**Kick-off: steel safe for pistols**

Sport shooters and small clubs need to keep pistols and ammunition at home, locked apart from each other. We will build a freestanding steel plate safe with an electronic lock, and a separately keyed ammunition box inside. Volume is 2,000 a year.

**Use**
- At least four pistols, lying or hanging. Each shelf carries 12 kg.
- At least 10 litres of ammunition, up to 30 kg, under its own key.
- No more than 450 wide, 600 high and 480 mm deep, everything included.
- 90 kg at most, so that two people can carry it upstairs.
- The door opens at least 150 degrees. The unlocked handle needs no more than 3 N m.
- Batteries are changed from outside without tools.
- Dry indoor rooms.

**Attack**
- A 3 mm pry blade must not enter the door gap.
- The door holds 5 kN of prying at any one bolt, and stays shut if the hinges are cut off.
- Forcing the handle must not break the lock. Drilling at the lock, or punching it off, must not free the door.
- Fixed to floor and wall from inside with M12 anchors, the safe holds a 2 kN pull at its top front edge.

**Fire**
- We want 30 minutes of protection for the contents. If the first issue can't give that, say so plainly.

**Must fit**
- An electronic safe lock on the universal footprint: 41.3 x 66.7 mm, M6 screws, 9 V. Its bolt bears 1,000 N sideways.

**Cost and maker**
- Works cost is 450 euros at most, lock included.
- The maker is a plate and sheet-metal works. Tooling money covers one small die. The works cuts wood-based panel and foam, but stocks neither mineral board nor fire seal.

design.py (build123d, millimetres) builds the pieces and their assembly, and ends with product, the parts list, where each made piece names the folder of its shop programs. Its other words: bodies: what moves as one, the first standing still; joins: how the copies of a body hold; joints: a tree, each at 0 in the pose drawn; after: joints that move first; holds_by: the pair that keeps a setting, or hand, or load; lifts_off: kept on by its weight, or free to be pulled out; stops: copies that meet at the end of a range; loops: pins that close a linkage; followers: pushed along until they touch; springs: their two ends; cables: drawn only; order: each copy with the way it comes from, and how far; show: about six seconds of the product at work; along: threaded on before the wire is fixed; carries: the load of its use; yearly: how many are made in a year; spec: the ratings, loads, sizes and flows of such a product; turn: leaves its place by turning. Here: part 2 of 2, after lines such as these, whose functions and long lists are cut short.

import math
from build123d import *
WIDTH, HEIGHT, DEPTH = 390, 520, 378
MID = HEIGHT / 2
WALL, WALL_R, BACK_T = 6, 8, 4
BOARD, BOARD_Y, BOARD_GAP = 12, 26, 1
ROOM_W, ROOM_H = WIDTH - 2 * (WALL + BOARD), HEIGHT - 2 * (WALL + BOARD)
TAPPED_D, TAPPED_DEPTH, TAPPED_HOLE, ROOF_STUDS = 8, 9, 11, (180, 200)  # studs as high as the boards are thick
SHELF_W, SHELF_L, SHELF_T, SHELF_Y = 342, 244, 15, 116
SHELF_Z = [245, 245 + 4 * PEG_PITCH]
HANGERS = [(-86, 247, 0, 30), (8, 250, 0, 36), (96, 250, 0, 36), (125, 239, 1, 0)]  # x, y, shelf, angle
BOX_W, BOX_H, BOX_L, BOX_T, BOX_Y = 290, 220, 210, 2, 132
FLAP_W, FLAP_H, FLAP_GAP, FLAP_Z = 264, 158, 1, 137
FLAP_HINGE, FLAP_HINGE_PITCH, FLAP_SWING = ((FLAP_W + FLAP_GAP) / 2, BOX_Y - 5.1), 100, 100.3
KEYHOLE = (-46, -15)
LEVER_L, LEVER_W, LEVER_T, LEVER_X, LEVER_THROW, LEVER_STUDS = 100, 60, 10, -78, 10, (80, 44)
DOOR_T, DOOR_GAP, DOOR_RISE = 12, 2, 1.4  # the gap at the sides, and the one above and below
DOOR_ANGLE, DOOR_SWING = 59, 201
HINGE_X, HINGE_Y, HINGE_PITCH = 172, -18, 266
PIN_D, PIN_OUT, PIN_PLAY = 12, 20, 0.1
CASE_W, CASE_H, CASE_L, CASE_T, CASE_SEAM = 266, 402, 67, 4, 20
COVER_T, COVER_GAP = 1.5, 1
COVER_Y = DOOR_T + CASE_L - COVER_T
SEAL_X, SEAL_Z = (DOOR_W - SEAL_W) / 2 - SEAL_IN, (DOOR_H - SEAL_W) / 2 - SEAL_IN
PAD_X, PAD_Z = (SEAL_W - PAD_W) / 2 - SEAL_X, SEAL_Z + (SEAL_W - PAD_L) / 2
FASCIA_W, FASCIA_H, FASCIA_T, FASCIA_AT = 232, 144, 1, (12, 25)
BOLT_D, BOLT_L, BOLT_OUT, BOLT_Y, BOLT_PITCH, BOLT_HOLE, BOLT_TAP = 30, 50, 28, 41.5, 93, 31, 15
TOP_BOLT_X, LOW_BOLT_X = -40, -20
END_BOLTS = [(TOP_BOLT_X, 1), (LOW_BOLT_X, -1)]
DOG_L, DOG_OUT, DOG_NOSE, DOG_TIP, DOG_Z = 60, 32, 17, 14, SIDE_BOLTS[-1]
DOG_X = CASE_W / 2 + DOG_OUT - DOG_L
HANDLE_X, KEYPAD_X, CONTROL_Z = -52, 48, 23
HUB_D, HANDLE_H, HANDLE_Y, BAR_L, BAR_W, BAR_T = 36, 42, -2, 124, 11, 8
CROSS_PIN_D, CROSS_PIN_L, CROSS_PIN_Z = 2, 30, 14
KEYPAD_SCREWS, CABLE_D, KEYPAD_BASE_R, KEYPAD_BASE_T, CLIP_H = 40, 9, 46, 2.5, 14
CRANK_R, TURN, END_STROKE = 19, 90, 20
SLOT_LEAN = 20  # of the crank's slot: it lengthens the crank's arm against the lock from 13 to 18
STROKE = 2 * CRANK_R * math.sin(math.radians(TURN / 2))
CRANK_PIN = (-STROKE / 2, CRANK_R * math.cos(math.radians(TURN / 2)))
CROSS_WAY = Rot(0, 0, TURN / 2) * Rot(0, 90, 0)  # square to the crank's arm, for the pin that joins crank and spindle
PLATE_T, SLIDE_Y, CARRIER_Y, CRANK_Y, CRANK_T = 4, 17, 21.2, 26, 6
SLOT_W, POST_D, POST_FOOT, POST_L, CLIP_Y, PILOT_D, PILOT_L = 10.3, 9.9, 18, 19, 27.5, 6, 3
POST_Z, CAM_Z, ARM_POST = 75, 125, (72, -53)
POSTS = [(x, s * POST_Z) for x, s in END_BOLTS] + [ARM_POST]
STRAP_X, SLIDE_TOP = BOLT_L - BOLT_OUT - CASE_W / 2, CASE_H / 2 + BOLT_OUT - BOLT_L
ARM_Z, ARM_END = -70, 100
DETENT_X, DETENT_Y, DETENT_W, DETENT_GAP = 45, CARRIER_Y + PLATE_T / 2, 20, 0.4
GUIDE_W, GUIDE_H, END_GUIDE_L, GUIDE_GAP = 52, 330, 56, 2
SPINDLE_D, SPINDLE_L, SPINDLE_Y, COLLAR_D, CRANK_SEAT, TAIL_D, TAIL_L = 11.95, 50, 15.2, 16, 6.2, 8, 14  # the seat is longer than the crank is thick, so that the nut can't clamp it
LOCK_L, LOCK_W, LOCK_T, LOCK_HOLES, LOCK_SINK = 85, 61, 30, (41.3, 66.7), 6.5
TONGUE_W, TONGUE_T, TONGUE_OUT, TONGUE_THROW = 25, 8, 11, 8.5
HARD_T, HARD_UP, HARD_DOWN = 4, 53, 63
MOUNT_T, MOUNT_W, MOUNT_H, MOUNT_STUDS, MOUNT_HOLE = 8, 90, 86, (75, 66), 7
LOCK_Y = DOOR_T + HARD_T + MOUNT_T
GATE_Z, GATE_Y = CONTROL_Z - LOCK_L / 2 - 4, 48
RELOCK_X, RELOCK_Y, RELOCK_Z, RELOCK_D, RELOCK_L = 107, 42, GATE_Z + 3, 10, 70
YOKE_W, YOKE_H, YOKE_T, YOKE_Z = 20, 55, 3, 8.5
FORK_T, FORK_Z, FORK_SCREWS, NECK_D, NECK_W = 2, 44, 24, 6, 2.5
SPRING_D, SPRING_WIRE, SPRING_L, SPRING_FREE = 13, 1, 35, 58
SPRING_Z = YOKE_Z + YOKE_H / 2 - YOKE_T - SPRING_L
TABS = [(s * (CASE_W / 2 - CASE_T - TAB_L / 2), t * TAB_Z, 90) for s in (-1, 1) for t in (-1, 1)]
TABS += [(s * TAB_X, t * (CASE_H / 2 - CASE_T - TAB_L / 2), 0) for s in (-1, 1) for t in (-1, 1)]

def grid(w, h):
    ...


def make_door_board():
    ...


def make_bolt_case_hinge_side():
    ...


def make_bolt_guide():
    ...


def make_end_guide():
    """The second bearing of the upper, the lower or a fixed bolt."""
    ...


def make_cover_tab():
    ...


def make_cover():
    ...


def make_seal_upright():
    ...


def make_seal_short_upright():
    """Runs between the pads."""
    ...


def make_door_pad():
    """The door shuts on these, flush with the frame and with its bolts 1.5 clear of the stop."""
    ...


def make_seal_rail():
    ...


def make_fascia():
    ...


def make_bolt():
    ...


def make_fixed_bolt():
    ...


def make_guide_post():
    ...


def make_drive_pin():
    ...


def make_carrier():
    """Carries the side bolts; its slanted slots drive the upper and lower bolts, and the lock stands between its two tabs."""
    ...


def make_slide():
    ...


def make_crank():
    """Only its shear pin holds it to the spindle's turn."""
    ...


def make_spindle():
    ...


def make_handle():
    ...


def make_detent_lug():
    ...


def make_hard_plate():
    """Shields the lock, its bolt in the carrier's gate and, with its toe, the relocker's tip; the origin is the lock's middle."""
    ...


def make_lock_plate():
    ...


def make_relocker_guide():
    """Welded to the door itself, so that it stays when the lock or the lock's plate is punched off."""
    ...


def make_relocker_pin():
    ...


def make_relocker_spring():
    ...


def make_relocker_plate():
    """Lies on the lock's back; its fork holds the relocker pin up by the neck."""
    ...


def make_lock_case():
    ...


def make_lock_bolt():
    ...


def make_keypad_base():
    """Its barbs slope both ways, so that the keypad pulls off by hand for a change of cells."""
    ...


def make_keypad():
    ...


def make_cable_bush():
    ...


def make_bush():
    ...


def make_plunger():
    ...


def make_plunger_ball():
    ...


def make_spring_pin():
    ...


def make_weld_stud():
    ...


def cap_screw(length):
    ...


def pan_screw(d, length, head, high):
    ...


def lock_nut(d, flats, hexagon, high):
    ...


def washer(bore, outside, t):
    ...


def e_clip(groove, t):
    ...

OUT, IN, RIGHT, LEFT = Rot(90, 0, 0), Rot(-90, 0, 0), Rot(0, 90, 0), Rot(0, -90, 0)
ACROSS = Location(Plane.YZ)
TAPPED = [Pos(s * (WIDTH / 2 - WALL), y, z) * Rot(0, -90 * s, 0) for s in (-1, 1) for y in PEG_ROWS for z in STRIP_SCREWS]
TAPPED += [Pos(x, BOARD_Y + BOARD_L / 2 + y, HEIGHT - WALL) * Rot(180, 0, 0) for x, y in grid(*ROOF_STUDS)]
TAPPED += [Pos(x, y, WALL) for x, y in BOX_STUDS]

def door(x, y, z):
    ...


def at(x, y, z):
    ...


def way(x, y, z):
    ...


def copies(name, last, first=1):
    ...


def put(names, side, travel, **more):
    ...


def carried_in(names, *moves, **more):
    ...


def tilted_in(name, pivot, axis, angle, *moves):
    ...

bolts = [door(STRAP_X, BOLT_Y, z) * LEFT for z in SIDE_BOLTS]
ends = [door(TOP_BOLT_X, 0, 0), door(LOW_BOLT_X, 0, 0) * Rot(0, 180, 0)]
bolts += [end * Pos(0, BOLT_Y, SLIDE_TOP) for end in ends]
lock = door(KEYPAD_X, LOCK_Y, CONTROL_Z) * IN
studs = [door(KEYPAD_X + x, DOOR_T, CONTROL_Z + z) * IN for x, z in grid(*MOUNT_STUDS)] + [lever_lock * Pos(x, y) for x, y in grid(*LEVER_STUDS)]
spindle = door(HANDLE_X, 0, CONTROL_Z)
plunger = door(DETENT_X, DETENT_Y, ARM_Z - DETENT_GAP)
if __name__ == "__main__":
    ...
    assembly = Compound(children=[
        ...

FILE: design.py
        door(0, DOOR_T + CASE_L / 2, 0) * make_bolt_case_hinge_side(),  # Bolt case hinge side-1
        door(STRAP_X - GUIDE_GAP - CASE_T, DOOR_T + GUIDE_W / 2, 0) * ACROSS * make_bolt_guide(),  # Bolt guide-1
        *[end * Pos(0, DOOR_T + GUIDE_W / 2, SLIDE_TOP + GUIDE_GAP) * make_end_guide() for end in ends],  # End guide

        *[door(DOG_X + 3, DOOR_T + GUIDE_W / 2, s * DOG_Z) * RIGHT * make_end_guide() for s in (-1, 1)],  # End guide
        *[door(DOG_X, BOLT_Y, s * DOG_Z) * RIGHT * make_fixed_bolt() for s in (-1, 1)],  # Fixed bolt
        *[door(x, COVER_Y, z) * OUT * Rot(0, 0, turn) * make_cover_tab() for x, z, turn in TABS],  # Cover tab
        door(0, COVER_Y + COVER_T, 0) * OUT * make_cover(),  # Cover-1
        door(0, COVER_Y, 0) * OUT * make_door_board(),  # Door board-1
        *[door(x, COVER_Y + COVER_T, z) * IN * pan_screw(5, 8, 9.5, 3.7) for x, z, _ in TABS],  # Cover screw
        door(SEAL_X, DOOR_T, 0) * IN * make_seal_upright(),  # Seal upright-1
        door(-SEAL_X, DOOR_T, 0) * IN * make_seal_short_upright(),  # Seal short upright-1
        *[door(PAD_X, DOOR_T, s * PAD_Z) * IN * make_door_pad() for s in (-1, 1)],  # Door pad
        *[door(0, DOOR_T, s * SEAL_Z) * IN * make_seal_rail() for s in (-1, 1)],  # Seal rail
        door(FASCIA_AT[0], 0, FASCIA_AT[1]) * OUT * make_fascia(),  # Fascia-1
        *[door(x, DOOR_T, z) * IN * make_guide_post() for x, z in POSTS],  # Guide post
        *[door(x, CLIP_Y - 2, z) * IN * washer(10.5, 20, 2) for x, z in POSTS],  # Post washer
        *[door(ARM_POST[0], SLIDE_Y + 2 * k, ARM_POST[1]) * IN * washer(10.5, 20, 2) for k in range(2)],  # Post washer
        *[door(x, CLIP_Y, z) * IN * e_clip(8, 1) for x, z in POSTS],  # Post clip
        door(0, CARRIER_Y, 0) * OUT * make_carrier(),  # Carrier-1
        *[end * Pos(0, SLIDE_Y) * OUT * make_slide() for end in ends],  # Slide
        *[end * Pos(0, SLIDE_Y + PLATE_T, CAM_Z) * OUT * make_drive_pin() for end in ends],  # Drive pin
        spindle * Pos(CRANK_PIN[0], CRANK_Y, CRANK_PIN[1]) * IN * make_drive_pin(),  # Drive pin-3
        *[place * make_bolt() for place in bolts],  # Bolt
        *[place * Pos(0, 0, -PLATE_T) * Rot(180, 0, 0) * cap_screw(16) for place in bolts],  # Bolt screw, thread lock
        spindle * Pos(0, DOOR_T) * IN * make_bush(),  # Spindle bush-1
        spindle * Pos(0, SPINDLE_Y) * OUT * make_spindle(),  # Spindle-1
        spindle * Pos(0, HANDLE_Y) * OUT * make_handle(),  # Handle-1
        spindle * Pos(0, HANDLE_Y - CROSS_PIN_Z) * make_spring_pin(),  # Handle pin-1
        spindle * Pos(0, CRANK_Y + CRANK_T / 2) * OUT * CROSS_WAY * make_spring_pin(),  # Handle pin-2
        spindle * Pos(0, CRANK_Y + CRANK_T) * OUT * make_crank(),  # Crank-1
        spindle * Pos(0, CRANK_Y + CRANK_SEAT) * IN * washer(8.4, 16, 1.6),  # Crank washer-1
        spindle * Pos(0, CRANK_Y + CRANK_SEAT + 1.6) * IN * lock_nut(8, 13, 6.8, 9.2),  # Crank nut-1
        door(DETENT_X, DETENT_Y, ARM_Z - 6 - MOUNT_T) * make_detent_lug(),  # Detent lug-1
        plunger * make_plunger(),  # Plunger-1
        plunger * make_plunger_ball(),  # Plunger ball-1
        *[place * make_weld_stud() for place in studs],  # Weld stud
        *[place * Pos(0, 0, grip) * lock_nut(6, 10, 5.2, 7) for place, grip in zip(studs, [HARD_T + MOUNT_T] * 4 + [LEVER_T] * 4)],  # Stud nut
        door(KEYPAD_X, DOOR_T + HARD_T, CONTROL_Z) * OUT * make_hard_plate(),  # Hard plate-1
        door(KEYPAD_X, LOCK_Y, CONTROL_Z) * OUT * make_lock_plate(),  # Lock plate-1
        lock * make_lock_case(),  # Lock-1
        lock * make_lock_bolt(),  # Lock bolt-1
        *[lock * Pos(x, y, LOCK_T - LOCK_SINK) * cap_screw(30) for x, y in grid(*LOCK_HOLES)],  # Lock screw
        door(RELOCK_X, DOOR_T, YOKE_Z) * OUT * make_relocker_guide(),  # Relocker guide-1
        door(RELOCK_X, RELOCK_Y, RELOCK_Z) * make_relocker_pin(),  # Relocker pin-1
        door(RELOCK_X, RELOCK_Y, SPRING_Z - 1) * Rot(0, 0, -90) * e_clip(8, 1),  # Relocker clip-1
        door(RELOCK_X, RELOCK_Y, SPRING_Z) * make_relocker_spring(),  # Relocker spring-1
        door(KEYPAD_X, LOCK_Y + LOCK_T, CONTROL_Z) * OUT * make_relocker_plate(),  # Relocker plate-1
        *[lock * Pos(s * FORK_SCREWS / 2, 0, LOCK_T + FORK_T) * pan_screw(4, 10, 8, 3.1) for s in (-1, 1)],  # Relocker screw
        door(KEYPAD_X, 0, CONTROL_Z) * OUT * make_cable_bush(),  # Cable bush-1
        door(KEYPAD_X, -FASCIA_T, CONTROL_Z) * OUT * make_keypad_base(),  # Keypad base-1
        *[door(KEYPAD_X, -FASCIA_T - KEYPAD_BASE_T, CONTROL_Z + s * KEYPAD_SCREWS / 2) * OUT * pan_screw(4, 10, 8, 3.1) for s in (-1, 1)],  # Keypad screw
        door(KEYPAD_X, -FASCIA_T, CONTROL_Z) * OUT * make_keypad(),  # Keypad-1
    ])

STEEL, PAINT, LINING, ZINC = "mild steel S235", "#303135 paint", "#b5ad9c plastic", "zinc steel"
FREE_CUTTING = "free-cutting steel 11SMnPb30"


def made(material, finish, *names):
    return {name: {"folder": name.lower().replace(" ", "_"), "material": material, "finish": finish} for name in names}


def unit(name, material, finish, grams, **more):
    return {"bought": name, "material": material, "finish": finish, "grams": grams, **more}


def thread(male, d, pitch, x, z0, z1):
    return {"male": male, "d": d, "pitch": pitch, "from": [x, 0, z0], "to": [x, 0, z1]}


def joined(how, host, *names):
    return [[name, host, how] for name in names]


# The bushes are r7 outside and the spring pin is oversize; both are drawn as pressed in
BUSH = unit("flanged sintered bush 12 x 18 x 20, flange 24 x 3", "sintered bronze SINT-A50, oil-soaked", "bronze, brass-coloured", 23)
MOTOR_LOCK, LEVER_LOCK = "electronic safe lock 9 V, motor-driven bolt, universal footprint", "double-bit lever lock 100 x 60 x 10"
PLUNGER, BULLET = "ball plunger M8 x 16, slot, steel, 15 to 30 N, with thread lock", "lift-off weld-on pin hinge, barrel 10 x 40"
X, Y, Z = [1, 0, 0], [0, 1, 0], [0, 0, 1]
FRONT, BELOW = [0, -1, 0], [0, 0, -1]
INSIDE, OUTSIDE, HINGE_SIDE, LOCK_SIDE = way(0, 1, 0), way(0, -1, 0), way(1, 0, 0), way(-1, 0, 0)

UNLOCKED = {"lock": TONGUE_THROW}

product = {
    "name": "Steel plate pistol safe",
    "yearly": 2000,
    "pieces": {
        **made(STEEL, PAINT, "Frame", "Shell half", "Back", "Stop upright", "Stop rail", "Hinge lug", "Box tray", "Box hood", "Box back", "Box stop", "Box door",
               "Door plate", "Hinge leaf", "Bolt case lock side", "Bolt case hinge side", "Bolt guide", "End guide", "Fixed bolt", "Cover tab", "Cover", "Guide post", "Detent lug", "Relocker guide"),
        **made(STEEL, ZINC, "Carrier", "Slide", "Crank", "Drive pin", "Lock plate", "Relocker plate", "Shelf strip"),
        **made("MDF", LINING, "Side board", "Roof board", "Floor board", "Back board", "Low back board", "Door board"),
        **made("MDF", LINING, "Shelf"),
        **made("foam", "#3a3a3c rubber", "Seal upright", "Seal short upright", "Seal rail"),
        **made("silicone", "#4a4644 rubber", "Door pad"),
        **made("aluminium 6063-T6", "polished aluminium", "Shelf trim"),
        **made("structural steel S355", "black paint", "Hanger"),
        **made("stainless steel 304", "#57524f steel", "Fascia"),
        **made(FREE_CUTTING, "chrome", "Bolt"),
        **made("steel C45", ZINC, "Spindle", "Relocker pin"),
        **made("alloy steel 42CrMo4", "blackened steel", "Hinge pin"),
        **made("tool steel O1", "blackened steel", "Hard plate"),
        **made("spring steel", "steel", "Relocker spring"),
        **made("zinc", "#2c2a29 paint", "Handle"),
        "Lock": unit(MOTOR_LOCK, "zinc", "black paint", 420, threads=[thread(False, 4, 0.7, s * FORK_SCREWS / 2, LOCK_T - 10, LOCK_T) for s in (-1, 1)]),
        "Lock bolt": unit(MOTOR_LOCK, "zinc", ZINC, 40),
        "Keypad": unit("safe keypad 101.6 mm, 12 keys, with two 9 V alkaline cells", "ABS", "#2c2a29 plastic", 260),
        "Keypad base": unit("clip-on base for a 101.6 mm safe keypad", "PA6", "black plastic", 20),
        "Cable bush": unit("split nylon cable bush 8 x 6 x 22, flange 11", "PA6", "black plastic", 0.6),
        "Lever lock": unit(LEVER_LOCK, "mild steel", "blackened steel", 210),
        "Lever lock bolt": unit(LEVER_LOCK, "mild steel", ZINC, 30),
        "Box hinge lower": unit(BULLET, STEEL, PAINT, 15),

        "Box hinge upper": unit(BULLET, STEEL, PAINT, 9),
        "Hinge bush": BUSH,
        "Spindle bush": BUSH,
        "Plunger": unit(PLUNGER, "mild steel", "blackened steel", 4.8, threads=[thread(True, 8, 1.25, 0, -16, 0)]),
        "Plunger ball": unit(PLUNGER, "hardened steel", "hardened steel", 0.4),
        "Handle pin": unit("slotted spring pin ISO 8752 2 x 30, heavy duty, 2.82 kN", "spring steel", "oiled spring steel", 0.45),
        "Weld stud": unit("weld stud M6 x 20, ISO 13918 PT, steel 4.8, copper plated", STEEL, "copper plated steel", 3.7, threads=[thread(True, 6, 1, 0, 2, 20)]),
        "Anchor cap": unit("push-in cover cap for a 35 mm hole, head 41", "PA6", "#38383a plastic", 4, flexible=True),
        "Tapped stud": unit("tapped weld stud M6, 8 x 12, ISO 13918 IT, steel 4.8, copper plated", STEEL, "copper plated steel", 3, threads=[thread(False, 6, 1, 0, BOARD - TAPPED_DEPTH, BOARD)]),
        "Lining washer": unit("large or penny washer ISO7093 M6, 18 x 1.6, zinc steel", "mild steel", ZINC, 2.8),
        "Shelf pin": unit("shelf support pin 5 x 16, steel, 15 kg", "mild steel", "nickel", 2.7),
        "Hanger cap": unit("vinyl end cap 5.5 x 20", "TPE", "black rubber", 0.5),
        **{name: {"bought": size} for name, size in {
            "Box screw": "ISO4762 M6x10", "Lining screw": "ISO4762 M6x10", "Bolt screw, thread lock": "ISO4762 M6x16", "Lock screw": "ISO4762 M6x30", "Cover screw": "ISO7045 M5x8",
            "Relocker screw": "ISO7045 M4x10", "Keypad screw": "ISO7045 M4x10", "Stud nut": "ISO7040 M6", "Crank nut": "ISO7040 M8",
            "Box washer": "ISO7089 M6", "Crank washer": "ISO7089 M8", "Post washer": "ISO7089 M10", "Post clip": "DIN6799 8", "Relocker clip": "DIN6799 8"}.items()},
    },
    "bodies": {
        "body": ["Frame-1"],
        "door": ["Door plate-1", "Bolt case lock side-1", "Bolt case hinge side-1", "Bolt guide-1", "Cover-1", "Door board-1", "Fascia-1", "Spindle bush-1",
                 "Detent lug-1", "Plunger-1", "Hard plate-1", "Lock plate-1", "Lock-1", "Cable bush-1", "Keypad base-1", "Keypad-1", "Seal upright-1", "Seal short upright-1",
                 # The relocker stays set; its pin drops 13 mm into the carrier's path only if the lock is punched off
                 *[f"Relocker {part}-1" for part in ("guide", "pin", "clip", "spring", "plate")],
                 *[copy for name, count in (("Hinge leaf", 2), ("Hinge bush", 2), ("End guide", 4), ("Fixed bolt", 2), ("Cover tab", 8), ("Cover screw", 8), ("Door pad", 2), ("Seal rail", 2),
                                            ("Guide post", 3), ("Post washer", 5), ("Post clip", 3), ("Weld stud", 4), ("Stud nut", 4), ("Lock screw", 4),
                                            ("Relocker screw", 2), ("Keypad screw", 2)) for copy in copies(name, count)]],
        "lock bolt": ["Lock bolt-1"],
        "handle": ["Handle-1", "Spindle-1", "Handle pin-1", "Handle pin-2", "Crank-1", "Drive pin-3", "Crank washer-1", "Crank nut-1"],
        "carrier": ["Carrier-1", *copies("Bolt", 4), *copies("Bolt screw, thread lock", 4)],
        "upper slide": ["Slide-1", "Drive pin-1", "Bolt-5", "Bolt screw, thread lock-5"],
        "lower slide": ["Slide-2", "Drive pin-2", "Bolt-6", "Bolt screw, thread lock-6"],
        "ball": ["Plunger ball-1"],
        "box door": ["Box door-1", "Lever lock-1", *copies("Box hinge upper", 2), *copies("Weld stud", 8, 5), *copies("Stud nut", 8, 5)],
        "box bolt": ["Lever lock bolt-1"],
    },
    "joins": [  # welds are MIG; the studs are capacitor-discharge welded, the drive pins plug welded, the cover tabs welded at their sides
        *joined("weld", "Frame-1", *copies("Shell half", 2), *copies("Stop upright", 2), *copies("Stop rail", 2), *copies("Hinge lug", 2)),
        *joined("weld", "Shell half-1", "Shell half-2", "Back-1"), ["Back-1", "Shell half-2", "weld"],
        *[[f"Tapped stud-{k}", f"Shell half-{1 if place.position.X > 0 else 2}", "weld"] for k, place in enumerate(TAPPED, 1)],
        *joined("weld", "Box hood-1", "Box tray-1", "Box back-1", *copies("Box stop", 2), *copies("Box hinge lower", 2)), ["Box back-1", "Box tray-1", "weld"],
        *joined("weld", "Box door-1", *copies("Box hinge upper", 2), *copies("Weld stud", 8, 5)),
        *joined("weld", "Door plate-1", "Bolt case lock side-1", "Bolt case hinge side-1", "Bolt guide-1", "Detent lug-1", "Relocker guide-1",
                *copies("End guide", 4), *copies("Hinge leaf", 2), *copies("Guide post", 3), *copies("Weld stud", 4)),
        *joined("weld", "Bolt case lock side-1", "Bolt case hinge side-1", *copies("Cover tab", 2), *copies("Cover tab", 6, 5)),
        *joined("weld", "Bolt case hinge side-1", *copies("Fixed bolt", 2), *copies("Cover tab", 4, 3), *copies("Cover tab", 8, 7)),
        ["Drive pin-1", "Slide-1", "weld"], ["Drive pin-2", "Slide-2", "weld"], ["Drive pin-3", "Crank-1", "weld"],
        *joined("glue", "Shell half-1", "Side board-2", "Roof board-1", "Floor board-1"),
        *joined("glue", "Shell half-2", "Side board-1", "Roof board-1", "Floor board-1"),
        *joined("glue", "Back-1", "Back board-1", "Low back board-1"),
        *joined("glue", "Door plate-1", "Fascia-1", "Seal upright-1", "Seal short upright-1", *copies("Seal rail", 2), *copies("Door pad", 2)),
        ["Door board-1", "Cover-1", "glue"],
        *[[f"{a}-{k}", f"{b}-{k}", how] for k in (1, 2) for a, b, how in (("Hinge bush", "Hinge leaf", "press"), ("Shelf trim", "Shelf", "glue"))],
        *joined("press", "Back board-1", *copies("Anchor cap", 2)), *joined("press", "Floor board-1", *copies("Anchor cap", 6, 3)),
        *[[f"Shelf-{k // 4 + 1}", f"Shelf pin-{k + 1}", "rests"] for k in range(8)],
        *[[f"Hanger cap-{k}", f"Hanger-{k}", "press"] for k in range(1, 5)],
        *joined("rests", "Shelf-1", *copies("Hanger", 3)), ["Hanger-4", "Shelf-2", "rests"],
        ["Spindle bush-1", "Door plate-1", "press"], ["Handle pin-1", "Spindle-1", "press"], ["Handle pin-1", "Handle-1", "press"],
        ["Handle pin-2", "Spindle-1", "press"], ["Handle pin-2", "Crank-1", "press"],
        ["Keypad-1", "Keypad base-1", "snap"],
    ],
    "joints": [
        {"name": "door", "type": "hinge", "on": "body", "moves": "door", "at": [HINGE_X, HINGE_Y, MID], "axis": Z, "range": [-DOOR_ANGLE, DOOR_SWING - DOOR_ANGLE],
         "after": {**UNLOCKED, "handle": TURN}, "lifts_off": True, "holds_by": "hand"},
        {"name": "lock", "type": "slide", "on": "door", "moves": "lock bolt", "at": at(KEYPAD_X, LOCK_Y + 7, GATE_Z), "axis": Z, "range": [0, TONGUE_THROW],
         "holds_by": ["Lock bolt-1", "Lock-1"]},
        {"name": "handle", "type": "hinge", "on": "door", "moves": "handle", "at": at(HANDLE_X, 0, CONTROL_Z), "axis": INSIDE, "range": [0, TURN], "after": UNLOCKED},
        {"name": "side bolts", "type": "slide", "on": "door", "moves": "carrier", "at": at(STRAP_X, BOLT_Y, 0), "axis": HINGE_SIDE, "range": [0, STROKE],
         "after": UNLOCKED, "holds_by": ["Plunger ball-1", "Carrier-1"]},
        {"name": "upper bolt", "type": "slide", "on": "door", "moves": "upper slide", "at": at(TOP_BOLT_X, BOLT_Y, SLIDE_TOP), "axis": BELOW, "range": [0, END_STROKE], "after": UNLOCKED},
        {"name": "lower bolt", "type": "slide", "on": "door", "moves": "lower slide", "at": at(LOW_BOLT_X, BOLT_Y, -SLIDE_TOP), "axis": Z, "range": [0, END_STROKE], "after": UNLOCKED},
        {"name": "detent", "type": "slide", "on": "door", "moves": "ball", "at": at(DETENT_X, DETENT_Y, ARM_Z), "axis": BELOW, "range": [0, 1.5]},
        {"name": "box door", "type": "hinge", "on": "body", "moves": "box door", "at": [*FLAP_HINGE, FLAP_Z], "axis": Z, "range": [0, FLAP_SWING],
         "after": {**UNLOCKED, "handle": TURN, "door": 120}, "lifts_off": True, "holds_by": "hand"},
        {"name": "box lock", "type": "slide", "on": "box door", "moves": "box bolt", "at": [-FLAP_W / 2, BOX_Y + BOX_T + 3.5, FLAP_Z + KEYHOLE[1]], "axis": X, "range": [-LEVER_THROW, 0]},
    ],
    "stops": [
        {"joint": "door", "at": -DOOR_ANGLE, "between": ["Door pad-1", "Stop upright-1"]},
        {"joint": "door", "at": DOOR_SWING - DOOR_ANGLE, "between": ["Hinge leaf-1", "Frame-1"]},
        *[{"joint": "side bolts", "at": end, "between": ["Carrier-1", "Guide post-3"]} for end in (0, STROKE)],
        {"joint": "box door", "at": 0, "between": ["Box door-1", "Box stop-1"]},
        {"joint": "box door", "at": FLAP_SWING, "between": ["Box door-1", "Stop upright-2"]},
    ],
    "loops": [
        {"between": ["carrier", "handle"], "type": "slot", "at": at(HANDLE_X + CRANK_PIN[0], CARRIER_Y + 2, CONTROL_Z + CRANK_PIN[1]), "axis": INSIDE,
         "along": way(-math.sin(math.radians(SLOT_LEAN)), 0, math.cos(math.radians(SLOT_LEAN)))},
        *[{"between": ["carrier", slide], "type": "slot", "at": at(x, CARRIER_Y + 2, s * CAM_Z), "axis": INSIDE, "along": way(1, 0, s * END_STROKE / STROKE)}
          for slide, (x, s) in zip(("upper slide", "lower slide"), END_BOLTS)],
    ],
    "followers": [{"joint": "detent", "between": ["Plunger ball-1", "Carrier-1"], "toward": -1}],
    "springs": [{"copy": "Relocker spring-1", "from": ["door", at(RELOCK_X, RELOCK_Y, SPRING_Z)], "to": ["door", at(RELOCK_X, RELOCK_Y, SPRING_Z + SPRING_L)]}],
    # The lock's own cable holds supply and signal leads; its plug and the spare length coiled in the keypad are left out
    "cables": [{"d": 4, "finish": "black rubber", "through": [["door", at(KEYPAD_X, y, CONTROL_Z), INSIDE] for y in (-FASCIA_T - CLIP_H - 1, LOCK_Y)]}],
    "order": [  # each weldment is coated before anything else goes on it
        {"put": ["Frame-1"]},
        put(copies("Stop upright", 2), Y, 20), put(copies("Stop rail", 2), Y, 20), put(copies("Hinge lug", 2), FRONT, 40),
        put("Shell half-1", Y, 20), put("Shell half-2", Y, 20),
        *[{"put": [f"Tapped stud-{k}"], "path": [list((place * Pos(0, 0, 40)).position - place.position), [0, DEPTH, 0]]} for k, place in enumerate(TAPPED, 1)],
        put("Back-1", Y, 20),
        {"group": "door", "steps": [
            {"put": ["Door plate-1"]},
            put(copies("Weld stud", 4) + copies("Guide post", 3), INSIDE, 30),
            # The welding jig registers on the posts, and holds guides and case in line on mandrels through their bolt holes.
            put(["Detent lug-1", "Relocker guide-1", "Bolt guide-1", *copies("End guide", 4)], INSIDE, 30),
            put("Bolt case lock side-1", INSIDE, 80), put("Bolt case hinge side-1", INSIDE, 80),
            put(copies("Fixed bolt", 2), HINGE_SIDE, 70), put(copies("Cover tab", 8), INSIDE, 20), put(copies("Hinge leaf", 2), OUTSIDE, 40),
            put(copies("Hinge bush", 2), BELOW, 25), put("Spindle bush-1", INSIDE, 90), put("Fascia-1", OUTSIDE, 20),
            put("Hard plate-1", INSIDE, 80), put("Lock plate-1", INSIDE, 80), put(copies("Stud nut", 4), INSIDE, 70),
            # Slots, posts, drive pins, bolt holes, the detent and the hinge pins are greased with lithium EP2 as they go in.
            put(copies("Post washer", 4, 4), INSIDE, 70), put("Post washer-5", INSIDE, 70),
            *[step for k in (1, 2) for step in (
                {"group": f"slide {k}", "steps": [{"put": [f"Slide-{k}"]}, put(f"Drive pin-{k}", INSIDE, 10)]}, put(f"@slide {k}", INSIDE, 80))],
            put("Carrier-1", INSIDE, 80), put(copies("Post washer", 3), INSIDE, 70),
            {"put": copies("Post clip", 3), "path": [way(-14, 0, 0), way(0, 70, 0)]},
            put(copies("Bolt", 4), LOCK_SIDE, 50), put("Bolt-5", Z, 50), put("Bolt-6", BELOW, 50),
            {"put": copies("Bolt screw, thread lock", 4), "path": [way(20, 0, 0), way(0, 60, 0)]},
            {"put": ["Bolt screw, thread lock-5"], "path": [[0, 0, -20], way(0, 60, 0)]}, {"put": ["Bolt screw, thread lock-6"], "path": [[0, 0, 20], way(0, 60, 0)]},
            {"group": "crank", "steps": [
                {"put": ["Crank-1"]}, put("Drive pin-3", OUTSIDE, 10), put("Spindle-1", OUTSIDE, 30), {"put": ["Handle pin-2"], "path": [way(30, 0, 30)]},
                put("Crank washer-1", INSIDE, 30), put("Crank nut-1", INSIDE, 30)]},
            put("@crank", INSIDE, 130), put("Handle-1", OUTSIDE, 50), put("Handle pin-1", Z, 80),
            {"put": ["Plunger-1", "Plunger ball-1"], "path": [[0, 0, -25], way(0, 70, 0)]},
            put("Relocker spring-1", INSIDE, 60), {"put": ["Relocker pin-1"], "path": [[0, 0, -RELOCK_L - 2], way(0, 60, 0)]}, put("Relocker clip-1", INSIDE, 60),
            put(["Lock-1", "Lock bolt-1"], INSIDE, 70), put(copies("Lock screw", 4), INSIDE, 70),
            put("Relocker plate-1", INSIDE, 50), put(copies("Relocker screw", 2), INSIDE, 50),
            put("Cable bush-1", OUTSIDE, 50), put("Keypad base-1", OUTSIDE, 50), put(copies("Keypad screw", 2), OUTSIDE, 50), put("Keypad-1", OUTSIDE, 50),
            {"group": "cover", "steps": [{"put": ["Cover-1"]}, put("Door board-1", OUTSIDE, 20)]},
            put("@cover", INSIDE, 30), put(copies("Cover screw", 8), INSIDE, 20),
            put(copies("Door pad", 2), INSIDE, 80), put(["Seal upright-1", "Seal short upright-1"], INSIDE, 80), put(copies("Seal rail", 2), INSIDE, 80)]},
        {"group": "box", "steps": [
            {"put": ["Box hood-1"]}, put(copies("Box stop", 2), Y, 20), put("Box tray-1", BELOW, BOX_H), put("Box back-1", Y, 20),
            put(copies("Box hinge lower", 2), FRONT, 20)]},
        {"group": "box door", "steps": [
            {"put": ["Box door-1"]}, put(copies("Box hinge upper", 2), FRONT, 20), put(copies("Weld stud", 8, 5), Y, 30),
            put(["Lever lock-1", "Lever lock bolt-1"], Y, 30), put(copies("Stud nut", 8, 5), Y, 30)]},
        *[tilted_in(f"Side board-{k}", [s * ROOM_W / 2, 0, WALL + WALL_R], Y, -33.5 * s, [-s * 46, 0, 37]) for k, s in ((1, -1), (2, 1))],
        tilted_in("Floor board-1", [-ROOM_W / 2, 0, WALL + BOARD], Y, -45, [40, 0, 60]),
        tilted_in("Roof board-1", [-ROOM_W / 2, 0, HEIGHT - WALL - BOARD], Y, 45, [40, 0, -60]),
        *[tilted_in(name, [-ROOM_W / 2, DEPTH - BACK_T - BOARD, MID], Z, -60, [70, -20, 0], [0, 0, z]) for name, z in (("Back board-1", -100), ("Low back board-1", 100))],
        carried_in(copies("Lining washer", 4), [0, 0, -50]), carried_in(copies("Lining screw", 12, 9), [0, 0, -50]),
        *[carried_in(names, [x, 0, 0], [0, 0, -30]) for k, x in ((0, 60), (1, -60))
          for names in (copies("Shelf strip", 2 * k + 2, 2 * k + 1), copies("Lining screw", 4 * k + 4, 4 * k + 1))],
        put(copies("Anchor cap", 2), FRONT, DEPTH),
        carried_in(["@box"], [0, 0, 32]),
        *[carried_in(names, [0, 0, 80]) for names in (copies("Box washer", 4), copies("Box screw", 4), copies("Anchor cap", 6, 3))],
        {"put": ["@box door"], "turn": {"at": [*FLAP_HINGE, FLAP_Z], "axis": Z, "angle": 90}, "path": [[0, 0, 16], [-30, 0, 0], [0, -DEPTH, 0]]},
        *[{"group": f"shelf {k}", "steps": [{"put": [f"Shelf-{k}"]}, put(f"Shelf trim-{k}", FRONT, 20)]} for k in (1, 2)],
        carried_in(copies("Shelf pin", 2), [50, 0, 0]), carried_in(copies("Shelf pin", 4, 3), [-50, 0, 0]),
        tilted_in("@shelf 1", [-SHELF_W / 2, 0, SHELF_Z[0] + SHELF_T], Y, -35, [26, 0, 5]),
        # The upper shelf is laid on its left pins, and held a little high while its right pins go in.
        carried_in(copies("Shelf pin", 6, 5), [50, 0, 0]),
        tilted_in("@shelf 2", [0, 0, SHELF_Z[1] + SHELF_T / 2], Y, 34, [0, 0, -13]),
        carried_in(copies("Shelf pin", 8, 7), [-50, 0, 0], aside={"Shelf-2": [0, 0, 10], "Shelf trim-2": [0, 0, 10]}),
        *[step for k, (x, _, _, angle) in enumerate(HANGERS, 1) for step in (
            {"group": f"hanger {k}", "steps": [{"put": [f"Hanger-{k}"]}, put(f"Hanger cap-{k}", list(Vector(Y).rotate(Axis.Z, angle)), 25)]},
            carried_in([f"@hanger {k}"], [0, 0, 20], [-x, 0, 0]))],
        put(copies("Hinge pin", 2), Z, 50),
        {"put": ["@door"], "turn": {"at": [HINGE_X, HINGE_Y, MID], "axis": Z, "angle": 100}, "path": [[0, 0, PIN_OUT + 5], [0, -100, 0]]},
    ],
    "show": [
        {"move": {"lock": TONGUE_THROW}, "seconds": 0.3}, {"move": {"handle": TURN}, "seconds": 0.8}, {"move": {"door": -DOOR_ANGLE}, "seconds": 1},
        {"move": {"handle": 0}, "seconds": 0.6}, {"move": {"lock": 0}, "seconds": 0.3}, {"move": {"lock": TONGUE_THROW}, "seconds": 0.3},
        {"move": {"handle": TURN}, "seconds": 0.6}, {"move": {"door": 70}, "seconds": 1.4},
        {"move": {"box door": 70}, "seconds": 0.9},
    ],
    "carries": [{"on": [shelf], "newtons": 150} for shelf in copies("Shelf", 2)],
    "spec": {"size": [WIDTH, None, HEIGHT], "volts": 9, "loads": [{"joint": "handle", "newton_metres": 15}],
             "work": [{"drive": "handle", "by": "hand", "out": "side bolts", "travel": 25, "newtons": 80}]},
}
